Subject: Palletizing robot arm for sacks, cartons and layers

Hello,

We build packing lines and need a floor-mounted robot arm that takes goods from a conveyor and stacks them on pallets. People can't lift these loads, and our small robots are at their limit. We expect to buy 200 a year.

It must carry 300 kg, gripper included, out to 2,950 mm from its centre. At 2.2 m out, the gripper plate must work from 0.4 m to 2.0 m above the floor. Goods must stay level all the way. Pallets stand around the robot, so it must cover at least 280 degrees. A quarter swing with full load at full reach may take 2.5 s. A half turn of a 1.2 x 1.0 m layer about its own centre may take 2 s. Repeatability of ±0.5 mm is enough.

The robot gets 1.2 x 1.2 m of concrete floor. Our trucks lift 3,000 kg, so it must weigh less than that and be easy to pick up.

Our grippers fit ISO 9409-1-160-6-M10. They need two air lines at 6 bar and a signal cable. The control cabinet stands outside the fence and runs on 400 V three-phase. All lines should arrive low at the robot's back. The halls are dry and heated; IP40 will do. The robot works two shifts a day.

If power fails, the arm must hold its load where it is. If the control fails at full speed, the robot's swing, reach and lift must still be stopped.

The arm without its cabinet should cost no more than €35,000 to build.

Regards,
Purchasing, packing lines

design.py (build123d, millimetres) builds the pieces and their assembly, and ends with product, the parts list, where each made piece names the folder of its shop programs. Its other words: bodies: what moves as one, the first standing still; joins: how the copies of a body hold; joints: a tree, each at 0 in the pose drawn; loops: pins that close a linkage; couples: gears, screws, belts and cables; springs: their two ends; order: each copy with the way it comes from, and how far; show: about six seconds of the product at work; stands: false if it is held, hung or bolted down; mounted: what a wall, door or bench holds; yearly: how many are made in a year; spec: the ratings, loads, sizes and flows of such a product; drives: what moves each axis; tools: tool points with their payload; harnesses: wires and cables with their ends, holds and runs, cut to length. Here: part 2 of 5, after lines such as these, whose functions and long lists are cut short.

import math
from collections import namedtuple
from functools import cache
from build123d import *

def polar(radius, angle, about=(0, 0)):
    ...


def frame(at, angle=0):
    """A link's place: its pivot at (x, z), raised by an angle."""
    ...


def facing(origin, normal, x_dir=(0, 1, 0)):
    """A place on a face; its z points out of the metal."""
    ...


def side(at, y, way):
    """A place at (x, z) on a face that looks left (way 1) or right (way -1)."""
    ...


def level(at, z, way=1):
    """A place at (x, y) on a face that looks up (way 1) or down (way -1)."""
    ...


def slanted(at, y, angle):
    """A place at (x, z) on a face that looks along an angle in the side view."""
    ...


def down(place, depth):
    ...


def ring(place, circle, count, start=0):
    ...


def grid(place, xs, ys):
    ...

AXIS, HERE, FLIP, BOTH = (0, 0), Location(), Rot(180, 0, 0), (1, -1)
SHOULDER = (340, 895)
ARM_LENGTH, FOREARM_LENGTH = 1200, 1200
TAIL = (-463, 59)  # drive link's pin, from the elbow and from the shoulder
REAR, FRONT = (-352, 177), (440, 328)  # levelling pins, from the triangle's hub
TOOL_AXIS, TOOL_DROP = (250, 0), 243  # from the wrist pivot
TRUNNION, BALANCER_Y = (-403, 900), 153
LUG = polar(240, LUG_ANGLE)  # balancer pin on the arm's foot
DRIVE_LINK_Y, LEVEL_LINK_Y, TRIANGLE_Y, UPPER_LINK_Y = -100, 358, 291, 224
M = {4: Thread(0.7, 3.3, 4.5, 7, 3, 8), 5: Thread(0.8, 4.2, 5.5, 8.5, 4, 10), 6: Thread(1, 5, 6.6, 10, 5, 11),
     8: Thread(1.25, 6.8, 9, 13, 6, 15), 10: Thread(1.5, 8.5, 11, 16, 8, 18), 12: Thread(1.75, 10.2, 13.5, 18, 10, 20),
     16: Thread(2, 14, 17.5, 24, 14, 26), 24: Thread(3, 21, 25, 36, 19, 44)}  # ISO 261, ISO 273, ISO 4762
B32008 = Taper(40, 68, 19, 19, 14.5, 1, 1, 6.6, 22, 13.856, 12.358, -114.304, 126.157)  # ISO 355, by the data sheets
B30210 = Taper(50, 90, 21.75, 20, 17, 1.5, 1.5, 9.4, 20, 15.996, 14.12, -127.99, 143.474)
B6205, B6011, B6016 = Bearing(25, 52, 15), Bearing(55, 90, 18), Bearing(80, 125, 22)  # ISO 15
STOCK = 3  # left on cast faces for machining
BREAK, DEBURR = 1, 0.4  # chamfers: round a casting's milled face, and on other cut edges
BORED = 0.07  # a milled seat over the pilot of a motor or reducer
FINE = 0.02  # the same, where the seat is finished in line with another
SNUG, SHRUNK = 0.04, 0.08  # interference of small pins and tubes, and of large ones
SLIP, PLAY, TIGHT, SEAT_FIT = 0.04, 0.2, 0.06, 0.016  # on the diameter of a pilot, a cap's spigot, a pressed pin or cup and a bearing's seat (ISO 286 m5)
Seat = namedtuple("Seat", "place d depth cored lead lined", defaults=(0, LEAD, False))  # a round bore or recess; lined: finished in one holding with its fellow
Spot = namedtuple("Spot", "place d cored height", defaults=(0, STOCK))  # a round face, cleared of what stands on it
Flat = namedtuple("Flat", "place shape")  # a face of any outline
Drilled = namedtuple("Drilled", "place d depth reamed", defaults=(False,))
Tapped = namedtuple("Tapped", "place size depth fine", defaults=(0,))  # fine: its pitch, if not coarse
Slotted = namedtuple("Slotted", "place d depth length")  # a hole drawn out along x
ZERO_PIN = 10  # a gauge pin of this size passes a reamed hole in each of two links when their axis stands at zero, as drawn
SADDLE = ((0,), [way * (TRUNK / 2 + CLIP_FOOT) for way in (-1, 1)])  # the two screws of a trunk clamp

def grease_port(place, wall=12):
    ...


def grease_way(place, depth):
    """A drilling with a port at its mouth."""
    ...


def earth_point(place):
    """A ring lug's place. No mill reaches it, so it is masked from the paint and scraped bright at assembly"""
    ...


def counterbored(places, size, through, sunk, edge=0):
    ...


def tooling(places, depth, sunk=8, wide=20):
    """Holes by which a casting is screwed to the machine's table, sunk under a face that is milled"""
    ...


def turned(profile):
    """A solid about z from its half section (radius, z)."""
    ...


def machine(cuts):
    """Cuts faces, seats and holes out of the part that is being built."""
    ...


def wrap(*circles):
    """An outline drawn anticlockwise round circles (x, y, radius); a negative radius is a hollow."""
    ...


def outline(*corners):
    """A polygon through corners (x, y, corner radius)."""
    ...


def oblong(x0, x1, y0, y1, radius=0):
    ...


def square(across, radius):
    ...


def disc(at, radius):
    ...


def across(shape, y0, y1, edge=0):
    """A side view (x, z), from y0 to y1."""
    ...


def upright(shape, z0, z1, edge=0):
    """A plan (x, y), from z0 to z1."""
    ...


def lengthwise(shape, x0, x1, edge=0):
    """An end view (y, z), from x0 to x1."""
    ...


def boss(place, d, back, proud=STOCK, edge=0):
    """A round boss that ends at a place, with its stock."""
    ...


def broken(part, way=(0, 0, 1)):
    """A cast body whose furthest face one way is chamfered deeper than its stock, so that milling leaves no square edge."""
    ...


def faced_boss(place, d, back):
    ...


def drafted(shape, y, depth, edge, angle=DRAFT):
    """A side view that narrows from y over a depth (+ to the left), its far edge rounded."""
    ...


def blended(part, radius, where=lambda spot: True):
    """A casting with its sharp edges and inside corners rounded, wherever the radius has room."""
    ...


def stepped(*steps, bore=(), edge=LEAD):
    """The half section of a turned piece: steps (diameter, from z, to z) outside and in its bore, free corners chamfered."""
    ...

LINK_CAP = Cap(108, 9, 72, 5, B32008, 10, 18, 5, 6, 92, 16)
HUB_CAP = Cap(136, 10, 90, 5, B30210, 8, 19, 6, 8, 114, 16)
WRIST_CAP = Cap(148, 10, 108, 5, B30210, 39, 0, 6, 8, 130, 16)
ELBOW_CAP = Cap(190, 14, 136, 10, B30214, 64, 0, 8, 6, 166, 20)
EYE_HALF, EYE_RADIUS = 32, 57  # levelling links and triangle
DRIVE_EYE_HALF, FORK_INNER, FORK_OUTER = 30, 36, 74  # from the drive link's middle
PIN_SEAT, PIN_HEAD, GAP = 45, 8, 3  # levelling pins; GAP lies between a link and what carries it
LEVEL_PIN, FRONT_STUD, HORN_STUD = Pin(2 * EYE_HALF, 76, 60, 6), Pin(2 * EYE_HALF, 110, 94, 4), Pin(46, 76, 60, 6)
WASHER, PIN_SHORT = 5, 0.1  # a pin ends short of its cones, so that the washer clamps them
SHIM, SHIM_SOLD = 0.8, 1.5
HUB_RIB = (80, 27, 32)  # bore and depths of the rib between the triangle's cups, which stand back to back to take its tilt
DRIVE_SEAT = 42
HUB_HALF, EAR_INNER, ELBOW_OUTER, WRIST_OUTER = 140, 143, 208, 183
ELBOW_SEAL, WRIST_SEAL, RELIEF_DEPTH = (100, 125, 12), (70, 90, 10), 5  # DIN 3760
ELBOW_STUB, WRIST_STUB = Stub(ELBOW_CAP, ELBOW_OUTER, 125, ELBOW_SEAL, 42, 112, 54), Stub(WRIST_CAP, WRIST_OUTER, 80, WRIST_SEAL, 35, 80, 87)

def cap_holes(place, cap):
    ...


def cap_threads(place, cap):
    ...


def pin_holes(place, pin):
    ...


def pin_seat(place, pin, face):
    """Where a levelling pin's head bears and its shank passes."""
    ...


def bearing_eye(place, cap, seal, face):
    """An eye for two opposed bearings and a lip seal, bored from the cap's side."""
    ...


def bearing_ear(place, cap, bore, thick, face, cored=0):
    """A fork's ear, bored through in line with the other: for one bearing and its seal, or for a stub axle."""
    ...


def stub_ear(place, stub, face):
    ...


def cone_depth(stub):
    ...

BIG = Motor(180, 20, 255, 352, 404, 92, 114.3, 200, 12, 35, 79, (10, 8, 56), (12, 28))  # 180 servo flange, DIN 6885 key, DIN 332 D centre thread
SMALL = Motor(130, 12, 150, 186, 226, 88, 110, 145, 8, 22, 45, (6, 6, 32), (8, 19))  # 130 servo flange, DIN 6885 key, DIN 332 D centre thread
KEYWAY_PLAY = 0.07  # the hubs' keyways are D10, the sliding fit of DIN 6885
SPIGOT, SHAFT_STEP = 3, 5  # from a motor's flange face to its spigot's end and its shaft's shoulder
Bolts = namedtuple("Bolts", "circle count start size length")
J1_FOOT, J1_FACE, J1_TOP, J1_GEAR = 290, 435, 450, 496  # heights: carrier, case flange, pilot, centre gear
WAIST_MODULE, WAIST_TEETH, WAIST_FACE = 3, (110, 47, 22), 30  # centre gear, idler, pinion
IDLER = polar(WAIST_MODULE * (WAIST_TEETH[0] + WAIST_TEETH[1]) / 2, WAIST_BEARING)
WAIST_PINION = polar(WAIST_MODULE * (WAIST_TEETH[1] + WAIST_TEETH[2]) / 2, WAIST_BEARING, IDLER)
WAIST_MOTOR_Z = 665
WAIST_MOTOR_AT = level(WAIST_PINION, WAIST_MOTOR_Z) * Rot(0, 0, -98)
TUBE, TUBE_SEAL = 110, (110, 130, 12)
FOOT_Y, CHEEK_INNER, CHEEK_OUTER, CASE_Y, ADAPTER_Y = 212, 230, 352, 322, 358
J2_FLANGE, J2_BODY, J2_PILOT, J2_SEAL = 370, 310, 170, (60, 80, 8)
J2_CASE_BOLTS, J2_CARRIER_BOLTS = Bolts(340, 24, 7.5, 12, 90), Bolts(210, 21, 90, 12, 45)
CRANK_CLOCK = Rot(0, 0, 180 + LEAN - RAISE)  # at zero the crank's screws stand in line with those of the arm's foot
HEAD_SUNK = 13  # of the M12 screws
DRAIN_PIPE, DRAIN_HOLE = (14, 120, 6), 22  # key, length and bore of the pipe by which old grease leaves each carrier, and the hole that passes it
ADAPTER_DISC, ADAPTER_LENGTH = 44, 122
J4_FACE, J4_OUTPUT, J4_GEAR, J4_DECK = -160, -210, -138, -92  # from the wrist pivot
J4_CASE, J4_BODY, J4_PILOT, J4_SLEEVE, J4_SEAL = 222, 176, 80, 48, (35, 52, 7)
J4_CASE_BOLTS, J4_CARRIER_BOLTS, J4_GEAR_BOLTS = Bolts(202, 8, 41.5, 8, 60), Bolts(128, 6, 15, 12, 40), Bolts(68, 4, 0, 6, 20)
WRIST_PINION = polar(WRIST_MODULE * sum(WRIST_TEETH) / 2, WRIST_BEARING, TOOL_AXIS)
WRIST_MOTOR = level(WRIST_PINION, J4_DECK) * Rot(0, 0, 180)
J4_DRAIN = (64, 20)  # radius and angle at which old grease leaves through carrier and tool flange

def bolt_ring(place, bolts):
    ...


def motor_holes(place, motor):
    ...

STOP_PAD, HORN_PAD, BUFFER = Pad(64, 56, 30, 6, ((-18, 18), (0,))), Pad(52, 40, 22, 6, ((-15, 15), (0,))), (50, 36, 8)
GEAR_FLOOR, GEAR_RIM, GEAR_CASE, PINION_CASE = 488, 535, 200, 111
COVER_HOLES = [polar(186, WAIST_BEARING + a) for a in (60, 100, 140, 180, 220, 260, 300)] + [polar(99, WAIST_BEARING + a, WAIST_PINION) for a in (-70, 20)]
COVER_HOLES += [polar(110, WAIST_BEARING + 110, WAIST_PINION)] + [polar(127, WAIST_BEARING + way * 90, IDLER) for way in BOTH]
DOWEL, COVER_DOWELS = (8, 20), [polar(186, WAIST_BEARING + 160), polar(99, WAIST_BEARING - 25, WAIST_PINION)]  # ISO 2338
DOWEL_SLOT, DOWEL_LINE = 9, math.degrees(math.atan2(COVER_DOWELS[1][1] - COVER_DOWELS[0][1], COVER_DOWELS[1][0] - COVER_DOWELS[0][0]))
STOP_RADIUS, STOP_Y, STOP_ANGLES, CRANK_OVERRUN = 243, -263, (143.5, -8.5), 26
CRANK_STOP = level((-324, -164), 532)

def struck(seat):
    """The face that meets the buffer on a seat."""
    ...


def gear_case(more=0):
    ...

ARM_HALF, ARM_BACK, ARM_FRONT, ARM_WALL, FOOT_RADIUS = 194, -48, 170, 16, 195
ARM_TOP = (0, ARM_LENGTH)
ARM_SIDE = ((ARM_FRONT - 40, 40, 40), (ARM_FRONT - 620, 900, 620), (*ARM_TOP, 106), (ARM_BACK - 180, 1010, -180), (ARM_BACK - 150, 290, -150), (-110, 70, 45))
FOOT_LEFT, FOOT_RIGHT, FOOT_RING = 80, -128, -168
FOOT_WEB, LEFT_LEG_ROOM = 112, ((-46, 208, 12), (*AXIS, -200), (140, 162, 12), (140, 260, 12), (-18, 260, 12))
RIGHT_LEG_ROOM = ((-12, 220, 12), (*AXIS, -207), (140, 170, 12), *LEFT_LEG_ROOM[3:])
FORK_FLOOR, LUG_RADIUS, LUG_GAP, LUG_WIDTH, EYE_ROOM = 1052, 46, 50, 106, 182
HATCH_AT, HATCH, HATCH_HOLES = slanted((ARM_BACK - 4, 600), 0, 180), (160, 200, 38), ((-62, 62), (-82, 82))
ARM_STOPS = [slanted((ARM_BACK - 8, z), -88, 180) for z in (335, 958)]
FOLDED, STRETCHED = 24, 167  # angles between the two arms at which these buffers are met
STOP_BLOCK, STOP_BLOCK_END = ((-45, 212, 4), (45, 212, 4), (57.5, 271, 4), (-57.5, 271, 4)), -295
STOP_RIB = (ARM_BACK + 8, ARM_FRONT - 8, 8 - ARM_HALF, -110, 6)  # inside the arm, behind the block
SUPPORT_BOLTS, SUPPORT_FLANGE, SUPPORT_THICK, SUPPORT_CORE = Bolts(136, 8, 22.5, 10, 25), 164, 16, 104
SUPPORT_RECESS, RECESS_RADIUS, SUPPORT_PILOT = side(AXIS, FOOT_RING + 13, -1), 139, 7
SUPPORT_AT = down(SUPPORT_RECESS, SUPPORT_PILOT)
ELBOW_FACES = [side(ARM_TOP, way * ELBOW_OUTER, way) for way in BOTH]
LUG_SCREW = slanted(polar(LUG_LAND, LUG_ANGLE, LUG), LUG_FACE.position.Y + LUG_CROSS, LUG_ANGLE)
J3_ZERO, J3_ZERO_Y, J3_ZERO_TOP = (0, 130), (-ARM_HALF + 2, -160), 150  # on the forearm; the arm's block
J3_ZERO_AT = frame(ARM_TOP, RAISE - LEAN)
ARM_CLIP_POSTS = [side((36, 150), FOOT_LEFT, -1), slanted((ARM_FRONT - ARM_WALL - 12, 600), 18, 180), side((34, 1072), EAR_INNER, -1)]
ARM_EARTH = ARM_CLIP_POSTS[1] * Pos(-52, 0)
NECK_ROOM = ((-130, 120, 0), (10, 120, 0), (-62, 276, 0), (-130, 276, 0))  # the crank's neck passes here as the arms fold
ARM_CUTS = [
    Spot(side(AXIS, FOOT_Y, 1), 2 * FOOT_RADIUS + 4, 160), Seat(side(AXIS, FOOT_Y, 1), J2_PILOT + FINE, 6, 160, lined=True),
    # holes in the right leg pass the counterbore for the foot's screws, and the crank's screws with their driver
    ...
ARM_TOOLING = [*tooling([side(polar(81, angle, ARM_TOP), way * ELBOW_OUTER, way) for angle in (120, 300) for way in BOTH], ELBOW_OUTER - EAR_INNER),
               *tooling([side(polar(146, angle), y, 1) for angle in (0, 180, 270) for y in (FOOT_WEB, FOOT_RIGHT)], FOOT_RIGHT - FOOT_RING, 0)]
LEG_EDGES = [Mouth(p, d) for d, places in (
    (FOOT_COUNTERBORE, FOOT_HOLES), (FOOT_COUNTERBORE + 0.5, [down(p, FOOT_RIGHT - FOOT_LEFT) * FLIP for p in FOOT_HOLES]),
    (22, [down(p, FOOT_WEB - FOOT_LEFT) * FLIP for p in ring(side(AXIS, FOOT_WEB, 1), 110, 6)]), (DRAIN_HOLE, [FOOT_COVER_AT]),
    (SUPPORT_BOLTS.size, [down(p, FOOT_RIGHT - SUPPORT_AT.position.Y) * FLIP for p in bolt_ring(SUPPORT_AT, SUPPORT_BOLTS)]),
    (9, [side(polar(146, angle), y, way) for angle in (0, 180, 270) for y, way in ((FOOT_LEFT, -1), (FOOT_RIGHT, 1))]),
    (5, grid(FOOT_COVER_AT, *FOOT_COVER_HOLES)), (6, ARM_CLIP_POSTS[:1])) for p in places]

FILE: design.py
@cache
def lower_arm_casting():
    inner = ARM_HALF - ARM_WALL
    with BuildPart() as beam:
        add(across(wrap(*ARM_SIDE), -ARM_HALF, ARM_HALF, 20))
        add(lengthwise(oblong(-EAR_INNER, EAR_INNER, FORK_FLOOR, 1400, 12), -200, 250), mode=Mode.SUBTRACT)
        add(lengthwise(oblong(FOOT_RIGHT, FOOT_LEFT, -300, 200, 24), -300, 300), mode=Mode.SUBTRACT)
    with BuildPart() as casting:
        add(blended(beam.part, 6, lambda p: p.Z > 900))
        add(across(disc(AXIS, FOOT_RADIUS), FOOT_LEFT, FOOT_Y + STOCK, 6))
        add([across(shape, -260, FOOT_RING) for shape in (disc(AXIS, FOOT_RADIUS + 2), outline(*NECK_ROOM))], mode=Mode.SUBTRACT)  # room for the crank
        add(across(disc(AXIS, FOOT_RADIUS), FOOT_RING, FOOT_RIGHT))
        for y0, y1 in ((BALANCER_Y - LUG_WIDTH / 2, BALANCER_Y - LUG_GAP / 2), (BALANCER_Y + LUG_GAP / 2, FOOT_Y - 6)):
            add(across(wrap((*AXIS, 150), (*LUG, LUG_RADIUS)), y0, y1, 4))
        add(across(disc(LUG, 110) - disc(AXIS, EYE_ROOM), BALANCER_Y - LUG_GAP / 2, BALANCER_Y + LUG_GAP / 2), mode=Mode.SUBTRACT)
        add([faced_boss(p, 200, 30) for p in ELBOW_FACES])
        add(across(outline(*STOP_BLOCK), STOP_BLOCK_END, -180, 3))
        add(across(outline((-28, 90, 5), (28, 90, 5), (15, J3_ZERO_TOP + 1, 5), (-15, J3_ZERO_TOP + 1, 5)), *J3_ZERO_Y, 3).moved(J3_ZERO_AT))
        add([boss(p, BUFFER[0] + 6, 16, 0, 2) for p in ARM_STOPS])
        add(upright(oblong(-HATCH[0] / 2 - 4, HATCH[0] / 2 + 4, -HATCH[1] / 2 - 4, HATCH[1] / 2 + 4, HATCH[2] + 4), -10, 0, 2).moved(HATCH_AT))
        # the hollow, with a cable way through each bulkhead
        add(across(outline((ARM_BACK + ARM_WALL, 226, 20), (ARM_FRONT - ARM_WALL, 226, 20), (ARM_FRONT - ARM_WALL, 950, 300), (140, FORK_FLOOR - 20, 20),
                           (ARM_BACK + ARM_WALL, FORK_FLOOR - 20, 20)), -inner, inner, 14), mode=Mode.SUBTRACT)
        add(upright(oblong(-24, 116, -70, 50, 24), 150, 1080), mode=Mode.SUBTRACT)
        add([across(wrap(*LEFT_LEG_ROOM), FOOT_LEFT + 24, inner - 2, 8), across(wrap(*RIGHT_LEG_ROOM), 2 - inner, FOOT_RIGHT - 22, 8)], mode=Mode.SUBTRACT)
        add([across(shape, FOOT_WEB, 260, 8) for shape in (disc(AXIS, 158) - disc(AXIS, 126), disc(AXIS, 80))],
            mode=Mode.SUBTRACT)  # the foot is cored from the reducer's side
        add(upright(oblong(-56, 56, -76, 76, 36), -40, 10).moved(HATCH_AT), mode=Mode.SUBTRACT)
        add([boss(ARM_CLIP_POSTS[1], 30, 16, 0), boss(ARM_EARTH, 24, 16, 0), upright(oblong(*STOP_RIB), 262, 262 + ARM_WALL, 4)])
        add([upright(disc(AXIS, SUPPORT_FLANGE / 2 - 4), STOCK, 40).moved(SUPPORT_AT), upright(disc(AXIS, RECESS_RADIUS), 0, 20).moved(SUPPORT_RECESS),
             upright(oblong(-16, 16, -30, 30), 0, 10).moved(LUG_SCREW)], mode=Mode.SUBTRACT)
        add([across(disc(AXIS, SUPPORT_CORE / 2), -200, -100), across(disc(ARM_TOP, ELBOW_STUB.spigot / 2 - 4), -250, 250)], mode=Mode.SUBTRACT)
    return casting.part


def make_lower_arm():
    with BuildPart() as arm:
        add(lower_arm_casting())
        machine(ARM_CUTS + ARM_TOOLING + LEG_EDGES)
    return arm.part


# ---------------------------------------------------------------- crank and counterweight
CRANK_FACE, CRANK_BEARING_Y, CRANK_FLOAT = FOOT_RING - 4, FOOT_RING - 27, 3  # the bearing's outer ring slides in the crank
WEIGHT_SIDE = ((-950, 102, 8), (-742, 0, 8), (-668, 166, 8), (-790, 224, 8), (-906, 200, 8))
WEIGHT_Y = (-272, -132)
WEIGHT_CORE = ((-936, 70, 12), (-776, -10, 12), (-704, 154, 12), (-794, 196, 12),
               (-888, 176, 12))  # a slot from below keeps the walls under 60
NECK_OUTER = 8 - CHEEK_INNER  # beyond the reducer's case the neck fills the room between the arm's foot and the cheek
CRANK_PLAN = ((200, 1 - FOOT_Y, 0), (200, CRANK_FACE - 1, 0), (-250, CRANK_FACE - 1, 50), (-300, DRIVE_LINK_Y - FORK_INNER, 40),
              (-800, DRIVE_LINK_Y - FORK_INNER, 0), (-800, DRIVE_LINK_Y - FORK_OUTER, 0), (-380, DRIVE_LINK_Y - FORK_OUTER, 60), (-285, NECK_OUTER, 60),
              (-178, NECK_OUTER, 30), (-150, 1 - FOOT_Y, 40))
CRANK_SIDE = ((*AXIS, FOOT_RADIUS - 2), (-224.5, 64, -40), (-466, 67, 50), (-562, 94, -24), (-632, 126, 20), (-750, 189, 10), (-750, 22, 10),
              (-530, 152, 200), (-409, -158, -100))  # the neck runs into the disc on a tangent below and by a wide hollow above
# The hollow stands at 110 MPa under the drive link's 21 kN at full reach, and at 230 in a brake stop.
FOLD_FACE = frame(AXIS, 90 - FOLDED) * struck(ARM_STOPS[0])  # meets the arm's lower buffer
FOLD_TOP = [(spot.X, spot.Z) for spot in sorted(((FOLD_FACE * Pos(0, way * 27)).position for way in BOTH), key=lambda spot: spot.X)]
FOLD_PAD = ((FOLD_TOP[0][0], -20, 6), (FOLD_TOP[1][0], -20, 6), (*FOLD_TOP[1], 5), (*FOLD_TOP[0], 7))
STRIKER = frame(SHOULDER, CRANK_OVERRUN).inverse() * struck(CRANK_STOP)  # meets the turret's buffer
WEIGHT_EYES = [slanted((-852, 218), -200, 101.7), slanted((-760, 218), -200, 64.6)]  # for lifting eyes


def fork_faces(at):
    return [side(at, DRIVE_LINK_Y + way * FORK_OUTER, way) for way in BOTH]


FORK_CUTS = [cut for p in fork_faces(TAIL) for cut in bearing_ear(p, LINK_CAP, LINK_CAP.bearing.od, FORK_OUTER - FORK_INNER, 118)]
CRANK_HOLES = [p * FLIP for p in bolt_ring(side(AXIS, CRANK_FACE, -1) * CRANK_CLOCK, J2_CARRIER_BOLTS)]
CRANK_CUTS = [
    Spot(side(AXIS, -FOOT_Y, -1), 276), Seat(side(AXIS, -FOOT_Y, -1), J2_PILOT + FINE, 6, lined=True),
    Spot(side(AXIS, CRANK_FACE, 1), 250), Seat(side(AXIS, CRANK_FACE, 1), B6016.od + FINE, CRANK_FACE - CRANK_BEARING_Y + CRANK_FLOAT, lined=True),
    Drilled(side(AXIS, CRANK_BEARING_Y - CRANK_FLOAT, 1), DRAIN_HOLE, 10),
    *counterbored(CRANK_HOLES, 12, FOOT_Y + CRANK_FACE, HEAD_SUNK), *FORK_CUTS, *[Tapped(p, 12, 20) for p in WEIGHT_EYES]]
CRANK_TOOLING = tooling(ring(side(AXIS, -FOOT_Y, -1), 330, 4, 45), FOOT_Y + CRANK_FACE, 0)


@cache
def crank_casting():
    inner = DRIVE_LINK_Y - FORK_INNER
    with BuildPart() as lever:
        add(across(wrap(*CRANK_SIDE), -300, 0))
        add(upright(outline(*CRANK_PLAN), -200, 300), mode=Mode.INTERSECT)
    with BuildPart() as casting:
        add(blended(lever.part, 5))
        add([across(outline(*FOLD_PAD), inner - 12, -60, 4), upright(oblong(-36, 36, -27, 27, 6), -36, 0, 2).moved(STRIKER)])
        add(across(outline(*WEIGHT_SIDE), *WEIGHT_Y, 7))
        add(across(outline(*WEIGHT_CORE), WEIGHT_Y[0] + 55, WEIGHT_Y[1] - 55, 8), mode=Mode.SUBTRACT)
        add(across(wrap((*TAIL, EYE_RADIUS), (-520, -34, 12), (-400, -46, 12)), DRIVE_LINK_Y + FORK_INNER, DRIVE_LINK_Y + FORK_OUTER, 5))
        add(across(outline((-524, -42, 8), (-396, -52, 8), (-400, -8, 8), (-520, -8, 8)), inner - 20, DRIVE_LINK_Y + FORK_INNER + 20))
        add([faced_boss(p, 110, 10) for p in fork_faces(TAIL)])
        add([boss(side(AXIS, -FOOT_Y, -1), 270, 8), boss(side(AXIS, CRANK_FACE, 1), 244, 8), *[boss(p, 32, 14, 0, 2) for p in WEIGHT_EYES]])
    return casting.part


def make_crank():
    with BuildPart() as crank:
        add(crank_casting())
        machine(CRANK_CUTS + CRANK_TOOLING)
    return crank.part


# ---------------------------------------------------------------- forearm (x from the elbow to the wrist)
NOSE, FOREARM_HALF, FOREARM_WALL = (FOREARM_LENGTH, 0), 126, 13
FOREARM_SIDE = ((*TAIL, 56), (-190, 6, -66), (*AXIS, 104), (188, 48, -64), (*NOSE, 68), (40, -170, 440))
FOREARM_ROOM = ((-302, 104, 38), (-190, 6, -79), (-60, 108, 22), (188, 48, -77), (1090, -12, 22), (1100, 52, 22), (40, -170, 427))
FOREARM_PLAN = ((-600, DRIVE_LINK_Y - FORK_OUTER, 0), (-250, DRIVE_LINK_Y - FORK_OUTER, 250),
                (-110, -FOREARM_HALF, 150), (220, -FOREARM_HALF, 900), (1080, -106, 70),
                (1130, -HUB_HALF + 3, 30), (1350, -HUB_HALF + 3, 0), (1350, HUB_HALF - 3, 0),
                (1130, HUB_HALF - 3, 30), (1080, 106, 70), (220, FOREARM_HALF, 900),
                (-130, FOREARM_HALF, 110), (-270, DRIVE_LINK_Y + FORK_OUTER, 130), (-600, DRIVE_LINK_Y + FORK_OUTER, 0))
UNDER_SLOPE = math.degrees(math.atan2(-FOREARM_SIDE[3][1], FOREARM_LENGTH - FOREARM_SIDE[3][0])
                           + math.asin((FOREARM_SIDE[3][2] - FOREARM_SIDE[4][2]) / math.dist(FOREARM_SIDE[3][:2], NOSE)))
UNDER_COVERS = [slanted(polar(-back, UNDER_SLOPE, polar(FOREARM_SIDE[4][2], UNDER_SLOPE - 90, NOSE)), 0, UNDER_SLOPE - 90) for back in (770, 520, 270)]
UNDER_COVER, UNDER_HOLES = (130, 216), ((0,), (-97, 97))
SIDE_COVER_AT, SIDE_COVER, SIDE_HOLES = side((138, 180), -FOREARM_HALF, -1) * Rot(0, 0, 32), 104, ((-43, 43), (0,))
TOP_PADS = [slanted((40, 284), 0, 90), slanted((850, 142), 0, 80)]  # for the user's valves
FOREARM_CLIP_POSTS = [side((138, 194), FOREARM_HALF - FOREARM_WALL - 10, -1), down(UNDER_COVERS[2], 113) * Pos(18, 0)]
FOREARM_EARTH = FOREARM_CLIP_POSTS[1] * Pos(-48, 0)
FOREARM_LEGS = [(at, stub, way) for at, stub in ((AXIS, ELBOW_STUB), (NOSE, WRIST_STUB)) for way in BOTH]
HUB_BOSSES = {AXIS: 94, NOSE: 62}
LEG_PORTS = [side(at, way * stub.inner, -way) for at, stub, way in FOREARM_LEGS]  # for grease, behind each bearing
LEG_POCKET = ((-108, 64, 7), (-94, 0, 60), (-66, -82, 50), (-6, -82, 7), (-6, -20, 7), (-26, 0, 14), (-6, 20, 7), (-6, 64, 7))
LEG_POCKET_FLOOR = 82  # the pockets run on above the axis and keep the walls under 50
TAIL_SLOT = ((-600, -100, 0), (TAIL[0] + 110, -100, 0), (TAIL[0] + 110, 70, 40), (TAIL[0] + 50, 200, 0), (-600, 200, 0))
NOSE_SLOT, NOSE_ROOT = 1086, 70  # where the slot between the nose's legs starts, and its corners
NOSE_ROOF = 1190  # the top wall runs on over the slot, and holds the legs apart against their bearings' thrust
NOSE_WAY = ((1000, -150, 20), (1300, -150, 20), (1300, 35, 20), (1000, 89, 20))  # under that roof
STRETCH_PAD = frame(AXIS, 90 - STRETCHED) * Pos(0, 0, -ARM_LENGTH) * struck(ARM_STOPS[1])  # meets the arm's upper buffer
FOREARM_CUTS = [
    *[Spot(side(at, way * HUB_HALF, way), 2 * HUB_BOSSES[at] + 8, stub.seal[1] - 8) for at, stub, way in FOREARM_LEGS],
    *[Seat(side(at, way * HUB_HALF, way), stub.seal[1] - TIGHT, stub.seat, stub.seal[1] - 8, lined=True) for at, stub, way in FOREARM_LEGS],
    *[grease_port(p, 15) for p in LEG_PORTS],
    *FORK_CUTS, *[Tapped(p, 5, 16) for cover in UNDER_COVERS for p in grid(cover, *UNDER_HOLES)], *[Tapped(p, 5, 16) for p in grid(SIDE_COVER_AT, *SIDE_HOLES)],
    *[Tapped(p, 6, 10) for pad in TOP_PADS for p in grid(pad, (-36, 36), (0,))], *[Tapped(p, 6, 14) for p in FOREARM_CLIP_POSTS],
    earth_point(FOREARM_EARTH), Drilled(side(J3_ZERO, J3_ZERO_Y[1] + 4, -1), ZERO_PIN, 20, True)]
FOREARM_TOOLING = [Drilled(p, M[10].drill, 44) for p in LEG_PORTS]  # the ports take the table's screws before they are tapped


@cache
def forearm_casting():
    half = FOREARM_HALF - FOREARM_WALL
    with BuildPart() as skin:
        add(across(wrap(*FOREARM_SIDE), -200, 200))
        add(upright(outline(*FOREARM_PLAN), -200, 400), mode=Mode.INTERSECT)
    with BuildPart() as room:
        add(across(wrap(*FOREARM_ROOM), -200, 200))
        add(upright(outline((-420, -158, 0), (-252, -158, 230), (-112, -half, 160), (220, -half, 900), (1200, -90, 0), (1200, 90, 0), (220, half, 900),
                            (-122, half, 96), (-264, -42, 144), (-420, -42, 0)), -200, 400), mode=Mode.INTERSECT)
    with BuildPart() as nose_slot:
        add(across(outline(*NOSE_WAY), -WRIST_STUB.inner, WRIST_STUB.inner, 8))
        add(upright(oblong(NOSE_SLOT, 1400, -WRIST_STUB.inner, WRIST_STUB.inner, NOSE_ROOT), -150, 150), mode=Mode.INTERSECT)
        add(upright(oblong(NOSE_ROOF, 1400, -WRIST_STUB.inner, WRIST_STUB.inner, 20), -150, 150))
    with BuildPart() as casting:
        add(blended(skin.part, 14))
        add([across(disc(at, radius), -HUB_HALF - STOCK, HUB_HALF + STOCK, 3) for at, radius in HUB_BOSSES.items()])
        add([faced_boss(p, 110, 20) for p in fork_faces(TAIL)])
        add([upright(oblong(-52, 52, -22, 22, 6), -22, 0, 3).moved(pad) for pad in TOP_PADS])
        add(across(oblong(-16, 16, 116, J3_ZERO_TOP, 4), J3_ZERO_Y[1] + 4, -120, 3))
        add(upright(oblong(-29, 29, -62, 29, 20), -30, 0, 3).moved(STRETCH_PAD))
        add(blended(room.part, 10), mode=Mode.SUBTRACT)
        add(across(outline(*TAIL_SLOT), DRIVE_LINK_Y - FORK_INNER, DRIVE_LINK_Y + FORK_INNER, 10), mode=Mode.SUBTRACT)
        add(lengthwise(oblong(-ELBOW_STUB.inner, ELBOW_STUB.inner, -200, 68, 16), -200, 200), mode=Mode.SUBTRACT)  # cable way through the hub
        add(upright(oblong(-64, 96, -50, 50, 20), -20, 150), mode=Mode.SUBTRACT)
        add(nose_slot.part, mode=Mode.SUBTRACT)  # and out at the nose
        add([across(outline(*[(fore * x, z, r) for x, z, r in LEG_POCKET]), -LEG_POCKET_FLOOR, LEG_POCKET_FLOOR, 5) for fore in BOTH], mode=Mode.SUBTRACT)
        for at, stub, way in FOREARM_LEGS:
            for d, depth in ((stub.seal[1] - 2 * STOCK, stub.seat - STOCK), (stub.relief, stub.seat + RELIEF_DEPTH)):
                add(boss(side(at, way * HUB_HALF, way), d, depth, 10), mode=Mode.SUBTRACT)
        add([upright(wrap((0, -40, 46), (0, 40, 46)), -24, 5).moved(p) for p in UNDER_COVERS], mode=Mode.SUBTRACT)
        add(boss(SIDE_COVER_AT, 70, 24), mode=Mode.SUBTRACT)
        add([boss(FOREARM_EARTH, 24, 20, 0), *[boss(p, 30, back, 0) for p, back in zip(FOREARM_CLIP_POSTS, (14, 20))]])
    return casting.part


def make_forearm():
    with BuildPart() as forearm:
        add(forearm_casting())
        machine(FOREARM_CUTS + FOREARM_TOOLING)
    return forearm.part


# ---------------------------------------------------------------- wrist housing
TRAY_UNDER, TRAY_FLOOR, TRAY_RIM, TRAY_FRONT = -148, -116, -68, 390
J4_ROOM, J4_ROOF, PINION_ROOM = 164, 25, 52  # the gear room; the motor's threads end blind in its roof
HORN_SIDE = ((*AXIS, 78), (132, TRAY_UNDER + 18, 16), (356, TRAY_UNDER + 18, 16), (620, 228, -150), (*FRONT, 54), (-118, 640, -570))
HORN_WINDOW = ((144, 30, 14), (144, -22, 20), (176, -62, 14), (240, -62, 14), (326, 146, 10))
HORN_POCKET = ((276, -50, 10), (352, -50, 10), (432, 266, 10), (398, 266, 10))
HORN_RIB = (((358, -124, 0), (373, -124, 0), (472, 260, 0), (457, 260, 0)),
            ((58, -124, 0), (160, -124, 0), (160, 260, 0), (146, 260, 0), (58, -40, 20)))  # from the side, from the front
RIGHT_EAR_SIDE = ((*AXIS, 78), (132, TRAY_UNDER + 18, 16), (250, TRAY_UNDER + 18, 16), (250, TRAY_RIM - 18, 16), (190, TRAY_RIM + 78, -80))
SUMP_BACK, EAR_ROOT = 96, 30  # each ear runs into the deck by a hollow of this radius
ROOT_SIDE = ((-24, -70, 0), (76, -122, 0), (128, -122, 0), (128, -55, 0), (-24, -55, 0))
ROOT_ROOM = ((-150, -250, 40), (34, J4_DECK + STOCK, 4), (SUMP_BACK, J4_DECK + STOCK, 6), (SUMP_BACK, -250, 40), (300, -250, 40), (300, 150, 40), (-150, 150, 40))
WRIST_FACES = [side(AXIS, way * WRIST_OUTER, way) for way in BOTH]
HORN_FACE = side(FRONT, UPPER_LINK_Y - EYE_HALF - GAP - HORN_STUD.grip, -1)
HORN_STOP = slanted((326, 228), 102, 135)  # its buffer lies outside the working ranges
SERVICE_AT, SERVICE_HOLES = level((346, 22), J4_DECK + STOCK), ((0,), (-20, 20))  # bracket for the tool's air and signals
WRIST_PLUGS = [level(polar(62, angle, TOOL_AXIS), J4_DECK + STOCK) for angle in (70, 150)]
WRIST_INLET = side((282, -124), 2 - WRIST_OUTER, -1)
J4_ZERO = side((TOOL_AXIS[0], -124), -WRIST_OUTER, -1)  # a gauge in this hole takes the tool flange's pin
WRIST_CLIP_POST, WRIST_EARTH = [level(at, J4_DECK + STOCK) for at in ((70, -25), (70, 84))]

WRIST_CUTS = [
    Spot(level(TOOL_AXIS, J4_FACE, -1), J4_CASE + 12, J4_ROOM), Seat(level(TOOL_AXIS, J4_FACE, -1), J4_BODY + BORED, 12, J4_ROOM),
    *[Tapped(p, J4_CASE_BOLTS.size, 25) for p in bolt_ring(level(TOOL_AXIS, J4_FACE, -1), J4_CASE_BOLTS)],
    Flat(WRIST_MOTOR, square(SMALL.flange + 4, 10)), Seat(WRIST_MOTOR, SMALL.spigot + BORED, SPIGOT + 1, 96),
    Seat(down(WRIST_MOTOR, 16), 60, PINION_ROOM - 16, lead=0),
    Seat(down(WRIST_MOTOR, PINION_ROOM), 16, 8, lead=0),  # for the head of the pinion's bolt
    *[Tapped(p, 8, 16) for p in motor_holes(WRIST_MOTOR, SMALL)],
    Seat(level(TOOL_AXIS, J4_DECK + STOCK), J4_SEAL[1], 11), Seat(level(TOOL_AXIS, J4_DECK - 8), 40, J4_ROOF - 6, lead=0),
    *[cut for p in WRIST_FACES for cut in stub_ear(p, WRIST_STUB, 156)],
    Spot(down(HORN_FACE, HORN_STUD.grip) * FLIP, 100), Seat(down(HORN_FACE, HORN_STUD.grip) * FLIP, PIN_SEAT, HORN_STUD.grip + 1),
    Spot(HORN_FACE, HORN_STUD.head + 8), *[Tapped(p, 5, 16) for p in pin_holes(HORN_FACE, HORN_STUD)],
    Tapped(WRIST_CLIP_POST, 6, 12), earth_point(WRIST_EARTH), *[Tapped(p, 5, 10) for p in grid(SERVICE_AT, *SERVICE_HOLES)],
    *[Tapped(p, HORN_PAD.screw, 10) for p in grid(HORN_STOP, *HORN_PAD.holes)], Drilled(J4_ZERO, ZERO_PIN, 16, True),
    *[grease_port(p, 30) for p in WRIST_PLUGS], *grease_way(WRIST_INLET, 66)]
WRIST_TOOLING = tooling([side(polar(60, angle), way * WRIST_OUTER, way) for angle in (135, 315) for way in BOTH], WRIST_OUTER - EAR_INNER)
WRIST_TOOLING += tooling([level((116, y), TRAY_FLOOR) for y in (-116, 116)], 40, 0)  # they drain the tray


@cache
def wrist_housing_casting():
    half = WRIST_OUTER - 2
    with BuildPart() as tray:
        add(upright(outline((0, -half, 0), (TRAY_FRONT, -half, 70), (TRAY_FRONT, 60, 200), (364, half, 16), (0, half, 0)), TRAY_UNDER, TRAY_RIM))
        add(across(outline((26, -96, 3), (66, TRAY_RIM + 7, 0), (-50, 0, 0), (-50, -200, 0), (226, -200, 0)), -200, 200), mode=Mode.SUBTRACT)
        add(upright(outline((-20, -EAR_INNER, 0), (190, -EAR_INNER, 20), (215, -half + 14, 20), (TRAY_FRONT - 14, -half + 14, 56), (TRAY_FRONT - 14, 60, 100),
                            (366, EAR_INNER, 8), (-20, EAR_INNER, 0)), J4_DECK + STOCK, 0), mode=Mode.SUBTRACT)
    with BuildPart() as sump:  # round the gear room and the motor's pad
        add(upright(oblong(SUMP_BACK, 364, 2 - EAR_INNER, EAR_INNER - 2, 14), TRAY_FLOOR, 0, 6))
        add([upright(disc(TOOL_AXIS, 117), -200, 10), upright(square(SMALL.flange + 10, 12), -100, 110).moved(WRIST_MOTOR)], mode=Mode.SUBTRACT)
    with BuildPart() as roots:
        add(across(outline(*ROOT_SIDE), -EAR_INNER - 6, EAR_INNER + 6))
        add(across(outline(*ROOT_ROOM), -EAR_INNER, EAR_INNER, EAR_ROOT), mode=Mode.SUBTRACT)
        underside = roots.faces().filter_by(lambda face: -1 < round(face.normal_at().Z, 1) < -0.5)
        fillet(underside.edges().filter_by(lambda edge: edge.center().X < 30 and abs(edge.center().Y) < EAR_INNER + 1), 3)
    with BuildPart() as horn:
        add(across(wrap(*HORN_SIDE), EAR_INNER, WRIST_OUTER))
        add(across(outline(*HORN_WINDOW), 100, 200), mode=Mode.SUBTRACT)
        add(across(outline(*HORN_POCKET), 100, EAR_INNER + 16), mode=Mode.SUBTRACT)
    with BuildPart() as rib:
        add(across(outline(*HORN_RIB[0]), 0, 200))
        add(lengthwise(outline(*HORN_RIB[1]), 300, 500), mode=Mode.INTERSECT)
    with BuildPart() as casting:
        add(blended(tray.part, 4, lambda p: abs(abs(p.Y) - EAR_INNER) > 1))
        add(sump.part, mode=Mode.SUBTRACT)
        add([boss(WRIST_MOTOR, 100, 16, 20, 5), upright(disc(WRIST_PINION, 49) - disc(TOOL_AXIS, 92), -122, -80, 4)], mode=Mode.SUBTRACT)
        add([blended(horn.part, 5), blended(rib.part, 4)])
        add(across(wrap(*RIGHT_EAR_SIDE), -WRIST_OUTER, -EAR_INNER, 5))
        add(roots.part)
        add([boss(p, 144, 10) for p in WRIST_FACES])
        add([faced_boss(level(TOOL_AXIS, J4_FACE, -1), J4_CASE + 6, 20), faced_boss(down(HORN_FACE, HORN_STUD.grip) * FLIP, 94, 12),
             boss(HORN_FACE, HORN_STUD.head + 4, 12)])
        add([upright(oblong(-26, 62, -27, 27, 6), -40, 0, 4).moved(HORN_STOP), upright(disc(WRIST_PINION, 38), J4_FACE + STOCK, TRAY_UNDER + 8, 5)])
        add(upright(square(SMALL.flange + 6, 11), STOCK, 100).moved(WRIST_MOTOR), mode=Mode.SUBTRACT)
        add([upright(disc(TOOL_AXIS, J4_ROOM / 2), -200, J4_DECK - J4_ROOF, 3), across(disc(AXIS, WRIST_STUB.spigot / 2 - 4), -250, 250)], mode=Mode.SUBTRACT)
    return casting.part


def make_wrist_housing():
    with BuildPart() as housing:
        add(wrist_housing_casting())
        machine(WRIST_CUTS + WRIST_TOOLING)
    return housing.part


# ---------------------------------------------------------------- links and triangle (parted at y = 0)
DRIVE_LINK_SIDE = ((*AXIS, 46), (488, 440, -560), (488, 760, -560), (*ARM_TOP, 46), (360, 750, 578), (360, 450, 578))
DRIVE_LINK_POCKETS = (((-146, 440, 50), (-146, 760, 50)), ((-70, 142, 38), (-124, 276, 46)), ((-124, 924, 46), (-70, 1058, 38)))
LEVEL_LINK_SIDE = ((*AXIS, 42), (956, 520, -1000), (956, 680, -1000), (*ARM_TOP, 42), (956, 680, 1094), (956, 520, 1094))
LEVEL_LINK_POCKETS = (((-29, 122, 29), (-64, 274, 30)), ((-82, 382, 31), (-91, 550, 31)), ((-91, 650, 31), (-82, 818, 31)), ((-64, 926, 30), (-29, 1078, 29)))
UPPER_LINK_SIDE = ((*AXIS, 53), (230, -1036, -1000), (970, -1036, -1000), (*NOSE, 53), (970, 1036, -1000), (230, 1036, -1000))
UPPER_LINK_POCKETS = (((100, 0, 21), (350, 0, 21)), ((430, 0, 21), (770, 0, 21)), ((850, 0, 21), (1100, 0, 21)))
DRIVE_LINK_HALF, LEVEL_LINK_HALF, UPPER_LINK_HALF, TRIANGLE_HALF = 21, 27, 23, 25
TRIANGLE_SIDE = ((-6, 0, 57), (434, 334, 47), (-230, 1680, -1450), (-350, 181, 50))
TRIANGLE_POCKETS = (  # pocket, and the window in it
    (((-18, 226, 26), (-18, 88, 12), (-64, 70, 50), (-98, 16, 22), (-304, 128, 44), (-252, 208, 44)),
     ((-40, 202, 16), (-40, 100, 8), (-80, 84, 50), (-108, 40, 14), (-276, 132, 34), (-240, 188, 34))),
    (((12, 226, 26), (12, 88, 12), (90, 38, 24), (378, 274, 30), (324, 322, 30), (170, 260, 600)),
     ((32, 210, 16), (32, 98, 8), (88, 62, 16), (346, 270, 20), (318, 298, 20), (176, 244, 600))))
DRIVE_LINK_PADS = [side((-138, z), DRIVE_LINK_HALF + 3, 1) for z in (356, 844)]  # for the user's hose clamps
LEVEL_LINK_PADS = [side((-74, z), LEVEL_LINK_HALF + 3, 1) for z in (328, 872)]
UPPER_LINK_PADS = [side((x, 0), UPPER_LINK_HALF + 3, 1) * Rot(0, 0, 90) for x in (390, 810)]
LEVEL_EYES = [side(at, EYE_HALF, 1) for at in (AXIS, ARM_TOP)]
UPPER_EYES = [side(AXIS, -EYE_HALF, -1), side(NOSE, EYE_HALF, 1)]
HUB_EYE, TRIANGLE_PINS = side(AXIS, EYE_HALF, 1), [side(REAR, -EYE_HALF, -1), side(FRONT, EYE_HALF, 1)]
LINK_SEAL, HUB_SEAL, FORK_SEAL = (45, 62, 8), (60, 90, 8), (50, 68, 8)  # DIN 3760


def pad_threads(pads):
    return [Tapped(p, 6, 12) for pad in pads for p in grid(pad, (-18, 18), (0,))]


DRIVE_LINK_CUTS = [*[Spot(side(at, way * DRIVE_EYE_HALF, way), 116) for at in (AXIS, ARM_TOP) for way in BOTH],
                   *[Seat(side(at, DRIVE_EYE_HALF, 1), DRIVE_SEAT, 2 * DRIVE_EYE_HALF, DRIVE_SEAT - 9) for at in (AXIS, ARM_TOP)],
                   *pad_threads(DRIVE_LINK_PADS)]
LEVEL_LINK_CUTS = [*[cut for p in LEVEL_EYES for cut in bearing_eye(p, LINK_CAP, LINK_SEAL[1], 120)], *pad_threads(LEVEL_LINK_PADS)]
UPPER_LINK_CUTS = [*[cut for p in UPPER_EYES for cut in bearing_eye(p, LINK_CAP, LINK_SEAL[1], 120)], *pad_threads(UPPER_LINK_PADS)]
TRIANGLE_CUTS = [*[cut for p, depth in ((HUB_EYE, HUB_RIB[1]), (side(AXIS, -EYE_HALF, -1), 2 * EYE_HALF - HUB_RIB[2]))
                   for cut in (Spot(p, 156, HUB_RIB[0] - 9), Seat(p, B30210.od - TIGHT, depth, HUB_RIB[0] - 9, lined=True))],
                 Seat(down(HUB_EYE, HUB_RIB[1]), HUB_RIB[0], HUB_RIB[2] - HUB_RIB[1], HUB_RIB[0] - 9, 0), *cap_threads(HUB_EYE, HUB_CAP),
                 *[cut for p, pin in zip(TRIANGLE_PINS, (LEVEL_PIN, FRONT_STUD)) for cut in (*pin_seat(p, pin, 120), Spot(down(p, pin.grip) * FLIP, 120))]]


def eye_tooling(half, wide, *eyes):
    return tooling([side(polar(radius, angle, at), way * half, way) for at, radius, angle in eyes for way in BOTH], half + 1, wide=wide)


DRIVE_LINK_TOOLING = eye_tooling(DRIVE_EYE_HALF, 18, (AXIS, 39, 120), (ARM_TOP, 39, -120))
LEVEL_LINK_TOOLING = eye_tooling(EYE_HALF, 16, (AXIS, 45, 120), (ARM_TOP, 45, -120))
UPPER_LINK_TOOLING = eye_tooling(EYE_HALF, 16, (AXIS, 45, 60), (NOSE, 45, 240))
TRIANGLE_TOOLING = eye_tooling(EYE_HALF, 18, (AXIS, 58, 135), (AXIS, 58, 45), (FRONT, 41, 225))


def link_casting(shape, half, eyes, eye_half, pockets, pocket_depth, pads=(), windows=()):
    """A flat link, alike on both sides of its parting: a beam, round eyes and sunk panels."""
    with BuildPart() as casting:
        add(drafted(shape, 0, -half, 6))
        add([broken(drafted(disc(at, radius), 0, -eye_half - STOCK, 0), (0, -1, 0)) for at, radius, _ in eyes])
        add([drafted(disc(at, bore / 2 - STOCK), -eye_half - STOCK, eye_half + STOCK, 0) for at, _, bore in eyes], mode=Mode.SUBTRACT)
        add([drafted(pocket, -half - 1, pocket_depth + 1, 5, 6) for pocket in pockets], mode=Mode.SUBTRACT)
        for window in windows:
            add(drafted(window, pocket_depth - half - 6, half, 0, 4), mode=Mode.SUBTRACT)
        mirror(about=Plane.XZ)
        for pad in pads:
            with BuildSketch(Plane(down(pad, 4))):
                SlotOverall(58, 22)
            extrude(amount=4, taper=20)
    return casting.part


@cache
def drive_link_casting():
    return link_casting(wrap(*DRIVE_LINK_SIDE), DRIVE_LINK_HALF, [(at, 55, DRIVE_SEAT) for at in (AXIS, ARM_TOP)],
                        DRIVE_EYE_HALF, [wrap(*p) for p in DRIVE_LINK_POCKETS], 10, DRIVE_LINK_PADS)


@cache
def level_link_casting():
    return link_casting(wrap(*LEVEL_LINK_SIDE), LEVEL_LINK_HALF, [(at, EYE_RADIUS, LINK_SEAL[1]) for at in (AXIS, ARM_TOP)],
                        EYE_HALF, [wrap(*p) for p in LEVEL_LINK_POCKETS], 14, LEVEL_LINK_PADS)


@cache
def upper_link_casting():
    return link_casting(wrap(*UPPER_LINK_SIDE), UPPER_LINK_HALF, [(at, EYE_RADIUS, LINK_SEAL[1]) for at in (AXIS, NOSE)],
                        EYE_HALF, [wrap(*p) for p in UPPER_LINK_POCKETS], 13, UPPER_LINK_PADS)


@cache
def triangle_casting():
    return link_casting(wrap(*TRIANGLE_SIDE), TRIANGLE_HALF, [(AXIS, 75, HUB_RIB[0]), (REAR, EYE_RADIUS, PIN_SEAT), (FRONT, EYE_RADIUS, PIN_SEAT)], EYE_HALF,
                        [outline(*p) for p, _ in TRIANGLE_POCKETS], 14, windows=[outline(*w) for _, w in TRIANGLE_POCKETS])


def make_drive_link():
    with BuildPart() as link:
        add(drive_link_casting())
        machine(DRIVE_LINK_CUTS + DRIVE_LINK_TOOLING)
    return link.part


def make_level_link():
    with BuildPart() as link:
        add(level_link_casting())
        machine(LEVEL_LINK_CUTS + LEVEL_LINK_TOOLING)
    return link.part


def make_upper_link():
    with BuildPart() as link:
        add(upper_link_casting())
        machine(UPPER_LINK_CUTS + UPPER_LINK_TOOLING)
    return link.part


def make_triangle():
    with BuildPart() as triangle:
        add(triangle_casting())
        machine(TRIANGLE_CUTS + TRIANGLE_TOOLING)
    return triangle.part


# ---------------------------------------------------------------- gear cover with the waist motor's pedestal
COVER_TOP, COVER_CROWN, PEDESTAL, MOTOR_PLATE = 557, 578, 126, 20
COVER_PLUGS = [level(polar(124, angle), COVER_CROWN) for angle in (140, 200)]
DECK_CLIP_FEET = grid(level((146, 0), COVER_CROWN), *SADDLE)
COVER_CLIP_POSTS = [level(at, COVER_CROWN) for at in ((82, 20), (66, -52), (30, -140))]
PEDESTAL_CLIP_POST = WAIST_MOTOR_AT * side((40, -MOTOR_PLATE / 2), BIG.flange / 2, 1)
PINION_JOURNAL = 44  # above the pinion's lower face a bearing, which slides in the cover, takes the tooth force off the motor
COVER_UNDER = level(AXIS, GEAR_RIM, -1)
COVER_CUTS = [
    Flat(COVER_UNDER, gear_case(1).mirror(Plane.XZ)), Seat(level(IDLER, GEAR_RIM, -1), B6205.bore + 0.1, 13),
    Flat(WAIST_MOTOR_AT, square(BIG.flange + 4, 10)), Seat(WAIST_MOTOR_AT, BIG.spigot + FINE, SPIGOT + 1, 96, lined=True),
    Seat(level(WAIST_PINION, GEAR_RIM, -1), B6011.od + FINE, 36, 84, lined=True),
    *[Tapped(p, 12, MOTOR_PLATE + 4) for p in motor_holes(WAIST_MOTOR_AT, BIG)],
    Seat(level(AXIS, COVER_CROWN), TUBE_SEAL[1], 13, 118),
    *counterbored([level(at, COVER_TOP) for at in COVER_HOLES], 8, COVER_TOP - GEAR_RIM, 8, BREAK),
    *[grease_port(p, 24) for p in COVER_PLUGS], *[Tapped(p, 6, 12) for p in (*DECK_CLIP_FEET, *COVER_CLIP_POSTS, PEDESTAL_CLIP_POST)],
    Drilled(level(COVER_DOWELS[1], COVER_TOP), DOWEL[0] + SLIP / 2, COVER_TOP - GEAR_RIM + 2, True),
    Slotted(level(COVER_DOWELS[0], GEAR_RIM) * Rot(0, 0, DOWEL_LINE) * FLIP, DOWEL[0] + SLIP, COVER_TOP - GEAR_RIM + 2, DOWEL_SLOT)]


@cache
def gear_cover_casting():
    with BuildPart() as casting:
        add(upright(gear_case(), GEAR_RIM - STOCK, COVER_TOP, 3))
        add(upright(disc(AXIS, 168), COVER_TOP - 12, COVER_CROWN, 7))
        add(upright(disc(WAIST_PINION, PEDESTAL / 2), COVER_TOP - 5, WAIST_MOTOR_Z - 5))
        add(upright(square(BIG.flange, 14), -MOTOR_PLATE, STOCK, 2).moved(WAIST_MOTOR_AT))
        fillet(casting.edges().filter_by(GeomType.CIRCLE).filter_by(lambda e: abs(e.radius - PEDESTAL / 2) < 0.01), 6)
        add([upright(disc(AXIS, 150), 500, COVER_CROWN - 20, 6), upright(disc(AXIS, 59), 500, 600)], mode=Mode.SUBTRACT)
        add(turned([(0, -10), (42, -10), (42, 24), (48, 40), (48, 160), (0, 160)]).moved(level(WAIST_PINION, GEAR_RIM)), mode=Mode.SUBTRACT)
    return casting.part


def make_gear_cover():
    with BuildPart() as cover:
        add(gear_cover_casting())
        machine(COVER_CUTS)
    return cover.part


# ---------------------------------------------------------------- shoulder motor adapter (z from the reducer's flange outward)
ADAPTER_TOP, ADAPTER_FRONT = Pos(0, 0, ADAPTER_LENGTH), Pos(0, 0, ADAPTER_DISC)
ADAPTER_PLUGS = ring(ADAPTER_FRONT, 264, 2, 0)
ADAPTER_CLIP_POST = facing((BIG.flange / 2, 30, ADAPTER_LENGTH - MOTOR_PLATE / 2), (1, 0, 0))  # holds the motor's cables
ADAPTER_CUTS = [
    Spot(FLIP, J2_FLANGE + 4, J2_BODY - 8), Seat(FLIP, J2_BODY + BORED, 14, J2_BODY - 8),
    Flat(ADAPTER_TOP, square(BIG.flange + 4, 10)), Seat(ADAPTER_TOP, BIG.spigot + BORED, SPIGOT + 1, 70),
    Seat(down(ADAPTER_TOP, SPIGOT + 1), J2_SEAL[1], 18, 70),
    *[Tapped(p, 12, 24) for p in motor_holes(ADAPTER_TOP, BIG)], Tapped(ADAPTER_CLIP_POST, 6, 12),
    *counterbored(bolt_ring(ADAPTER_FRONT, J2_CASE_BOLTS), 12, ADAPTER_DISC, 13, DEBURR), *[grease_port(p, 25) for p in ADAPTER_PLUGS]]


@cache
def adapter_casting():
    under = ADAPTER_LENGTH - MOTOR_PLATE
    with BuildPart() as casting:
        add(faced_boss(FLIP, J2_FLANGE, ADAPTER_DISC))
        fillet(casting.edges().sort_by(Axis.Z)[-1], 3)
        add(upright(disc(AXIS, 70), 20, under + 5))
        add(broken(upright(square(BIG.flange, 14), under, ADAPTER_LENGTH + STOCK)))
        fillet(casting.faces().filter_by(Plane.XY).sort_by(Axis.Z)[-2].outer_wire().edges(), 2)
        fillet(casting.edges().filter_by(GeomType.CIRCLE).filter_by(lambda e: abs(e.radius - 70) < 0.01), 10)
        rib = across(outline((50, 36, 0), (142, 36, 0), (112, 76, 40), (112, under + 8, 0), (50, under + 8, 0)), -10, 10, 4)
        add([rib.moved(Rot(0, 0, 45 + 90 * k)) for k in range(4)])
        add([upright(disc(AXIS, J2_BODY / 2 - 4), -20, 22, 6), upright(disc(AXIS, 48), 0, 90, 6), upright(disc(AXIS, 35), 0, 200)], mode=Mode.SUBTRACT)
    return casting.part


def make_adapter():
    with BuildPart() as adapter:
        add(adapter_casting())
        machine(ADAPTER_CUTS)
    return adapter.part


# ---------------------------------------------------------------- turned pieces: a half section, and what is drilled or milled after
Round = namedtuple("Round", "profile cuts", defaults=((),))


def round_piece(piece):
    with BuildPart() as part:
        add(turned(piece.profile))
        machine(piece.cuts)
    return part.part


def cap_screws(cap):
    return counterbored(cap_holes(Pos(0, 0, cap.rim), cap), cap.screw, cap.rim, cap.screw, DEBURR)


def cap_cuts(cap):
    """The screws' holes, and two threads by which the cap is jacked off."""
    return [*cap_screws(cap), *[Tapped(p, cap.screw, cap.rim + 3) for p in ring(Pos(0, 0, cap.rim), cap.circle, 2)]]


def crown(cap):
    return cap.crown, cap.rim, cap.rim + cap.crown_height


def bearing_cap(cap):
    """A cap whose spigot stands in a bearing's bore, on the shim behind its cup; z = 0 is the face that it closes."""
    outside = stepped((cap.bearing.od - PLAY, SHIM - cap.spigot, 0), (cap.od, 0, cap.rim), crown(cap))[:-1]
    lip, floor = cap.bearing.od / 2 - 4, cap.recess - cap.spigot
    return Round(outside + [(0, floor), (lip, floor), (lip, SHIM - cap.spigot)], cap_cuts(cap))


def pin_end(pin):
    return pin.grip + GAP + 2 * EYE_HALF - LINK_CAP.spigot


def levelling_pin(pin):
    """z = 0 is under its head; the seal runs on its thick part."""
    shoulder, end = pin_end(pin) - 2 * B32008.width, pin_end(pin) - PIN_SHORT
    return Round(stepped((B32008.bore + SEAT_FIT, -end, -shoulder), (PIN_SEAT - SLIP / 2, -shoulder, 0), (pin.head, 0, PIN_HEAD), edge=0.5),
                 [*counterbored(pin_holes(Pos(0, 0, PIN_HEAD), pin), 5, PIN_HEAD, 5, DEBURR), Tapped(Pos(0, 0, -end) * FLIP, 10, 24)])


def stub_steps(stub):
    """Journal, seal land and spigot. The journal slides in its cone, which the land's face sets through a shim."""
    cap, collar = stub.cap, SHIM - cone_depth(stub)
    return [(cap.bearing.bore - SLIP / 2, -cone_depth(stub) - cap.bearing.cone - 1, collar), (stub.seal[0], collar, -cap.spigot),
            (stub.spigot - SLIP / 2, -cap.spigot, 0)]


def stub_axle(stub, *beyond):
    """z = 0 is the ear's face."""
    return Round(stepped(*stub_steps(stub), (stub.cap.od, 0, stub.cap.rim), *beyond, edge=1), cap_cuts(stub.cap))


def spacer(bore, od, length):
    return Round(stepped((od, 0, length), bore=[(bore, 0, length)], edge=0.5))


HUB_CONE = HUB_RIB[1] - B30210.width  # from the triangle's face to the outer cone
HUB_FACE = TRIANGLE_Y + EYE_HALF - ELBOW_OUTER
HUB_NECK, HUB_SHOULDER, HUB_END = HUB_FACE - 2 * EYE_HALF - GAP, HUB_FACE - HUB_RIB[2] - B30210.width, HUB_FACE - HUB_CONE - SHIM
FORK_PIN_HALF = FORK_OUTER - LINK_CAP.spigot
FLANGE_THICK = TOOL_DROP + J4_OUTPUT
TOOL_BOLTS = Bolts(160, 6, 0, 10, 20)  # threads, 200 h8 rim, 100 H7 recess and 10 H7 pin hole of ISO 9409-1-160-6-M10

LINK_CAP_PIECE, HUB_CAP_PIECE = bearing_cap(LINK_CAP), bearing_cap(HUB_CAP)
ELBOW_PIN, WRIST_PIN = stub_axle(ELBOW_STUB, crown(ELBOW_CAP)), stub_axle(WRIST_STUB, crown(WRIST_CAP))
HUB_SHAFT = stub_axle(ELBOW_STUB, (ELBOW_CAP.crown, ELBOW_CAP.rim, 28), (112, 28, HUB_NECK), (HUB_SEAL[0], HUB_NECK, HUB_SHOULDER),
                      (B30210.bore + SEAT_FIT, HUB_SHOULDER, HUB_END))
HUB_SHAFT.cuts.append(Tapped(Pos(0, 0, HUB_END), 10, 24))
LEVEL_PIN_PIECE, FRONT_PIN_PIECE, HORN_PIN_PIECE = levelling_pin(LEVEL_PIN), levelling_pin(FRONT_STUD), levelling_pin(HORN_STUD)
DRIVE_PIN = Round(stepped((B32008.bore + SEAT_FIT, -FORK_PIN_HALF, 1 - DRIVE_EYE_HALF), (DRIVE_SEAT + TIGHT, 1 - DRIVE_EYE_HALF, DRIVE_EYE_HALF - 1),
                          (B32008.bore + SEAT_FIT, DRIVE_EYE_HALF - 1, FORK_PIN_HALF), edge=0.5))
DRIVE_SPACER = spacer(B32008.bore + 0.1, FORK_SEAL[0], FORK_PIN_HALF - B32008.width - DRIVE_EYE_HALF)
PIN_WASHER = spacer(M[10].clear, 47, WASHER)
HUB_PLATE = 14  # the hub's washer takes the outer cone's thrust on its rim; its screw is sunk
HUB_WASHER = Round(stepped((59, 0, HUB_PLATE), bore=[(M[10].clear, 0, WASHER), (M[10].counterbore, WASHER, HUB_PLATE)], edge=0.5))
SUPPORT_END = SUPPORT_AT.position.Y - CRANK_BEARING_Y
SUPPORT_SHAFT = Round(stepped((SUPPORT_FLANGE - SEAT_FIT, 0, SUPPORT_THICK), (92, SUPPORT_THICK, SUPPORT_END - B6016.width),
                              (B6016.bore + SEAT_FIT, SUPPORT_END - B6016.width, SUPPORT_END), bore=[(44, 0, SUPPORT_END)]),
                      counterbored(bolt_ring(Pos(0, 0, SUPPORT_THICK), SUPPORT_BOLTS), 10, SUPPORT_THICK, 10))
FLANGE_NECK = 182
FLANGE_DRAIN, FLANGE_ZERO = [Rot(0, 0, angle) * facing((FLANGE_NECK / 2, 0, 19), (1, 0, 0)) for angle in (J4_DRAIN[1], -90)]
FLANGE_PORTS = [Drilled(level(polar(*J4_DRAIN), FLANGE_THICK), 9, 18), *grease_way(FLANGE_DRAIN, FLANGE_NECK / 2 - J4_DRAIN[0]),
                Drilled(FLANGE_ZERO, DOWEL[0], 12, True)]
TOOL_FLANGE = Round(stepped((200, 0, 8), (FLANGE_NECK, 8, FLANGE_THICK),
                            bore=[(100, 0, 8), (60, 8, FLANGE_THICK - 5), (J4_PILOT, FLANGE_THICK - 5, FLANGE_THICK)]),
                    [*counterbored(bolt_ring(FLIP, J4_CARRIER_BOLTS), 12, FLANGE_THICK, 13, DEBURR),
                     *[Tapped(p, 10, TOOL_BOLTS.length) for p in bolt_ring(FLIP, TOOL_BOLTS)],
                     Seat(FLIP * Pos(*polar(TOOL_BOLTS.circle / 2, 180 / TOOL_BOLTS.count)), 10, 12, lead=0.5)])
CABLE_TUBE = Round(stepped((TUBE + SHRUNK, J1_FOOT, COVER_CROWN + 6), bore=[(98, J1_FOOT, COVER_CROWN + 6)], edge=1.5))
TOOL_TUBE = Round(stepped((J4_SEAL[0] + SNUG, J4_OUTPUT, J4_DECK + STOCK + 2), bore=[(28, J4_OUTPUT, J4_DECK + STOCK + 2)]))
IDLER_PIN = Round(stepped((B6205.bore + SNUG, GEAR_FLOOR - 14, GEAR_FLOOR + 2), (32, GEAR_FLOOR + 2, J1_GEAR), (B6205.bore, J1_GEAR, GEAR_RIM + 11), edge=0.5))
IDLER_SPACER = spacer(B6205.bore + 0.1, 32, GEAR_RIM - J1_GEAR - WAIST_FACE)


def make_link_cap():
    return round_piece(LINK_CAP_PIECE)


def make_hub_cap():
    return round_piece(HUB_CAP_PIECE)


def make_hub_shaft():
    return round_piece(HUB_SHAFT)


def make_level_pin():
    return round_piece(LEVEL_PIN_PIECE)


def make_front_pin():
    return round_piece(FRONT_PIN_PIECE)


def make_horn_pin():
    return round_piece(HORN_PIN_PIECE)


def make_elbow_pin():
    return round_piece(ELBOW_PIN)


def make_wrist_pin():
    return round_piece(WRIST_PIN)


def make_drive_pin():
    return round_piece(DRIVE_PIN)


def make_drive_spacer():
    return round_piece(DRIVE_SPACER)


def make_pin_washer():
    return round_piece(PIN_WASHER)


def make_hub_washer():
    return round_piece(HUB_WASHER)


def make_support_shaft():
    return round_piece(SUPPORT_SHAFT)


def make_tool_flange():
    return round_piece(Round(TOOL_FLANGE.profile, TOOL_FLANGE.cuts + FLANGE_PORTS))


def make_cable_tube():
    return round_piece(CABLE_TUBE)


def make_tool_tube():
    return round_piece(TOOL_TUBE)


def make_idler_pin():
    return round_piece(IDLER_PIN)


def make_idler_spacer():
    return round_piece(IDLER_SPACER)


# ---------------------------------------------------------------- gears of J1 and J4 (teeth from z = 0)
Gear = namedtuple("Gear", "module teeth face blank keyway", defaults=(None,))


def gear_sizes(module, teeth, face, bore, hub=(), cuts=(), keyway=None):
    return Gear(module, teeth, face, Round(stepped((module * (teeth + 2), 0, face), *hub, bore=bore, edge=0.5), cuts), keyway)


def pinion_sizes(module, teeth, face, motor, hub):
    """Keyed on the motor's shaft, and drawn against its shoulder by a bolt in the shaft's end. That face alone passes 110 N m on J1 and 32 on J4."""
    return gear_sizes(module, teeth, face, [(motor.shaft, 0, hub[-1][2])], hub, keyway=(motor.key[0] + KEYWAY_PLAY, motor.shaft / 2 + motor.key[1] / 2 - 0.2))
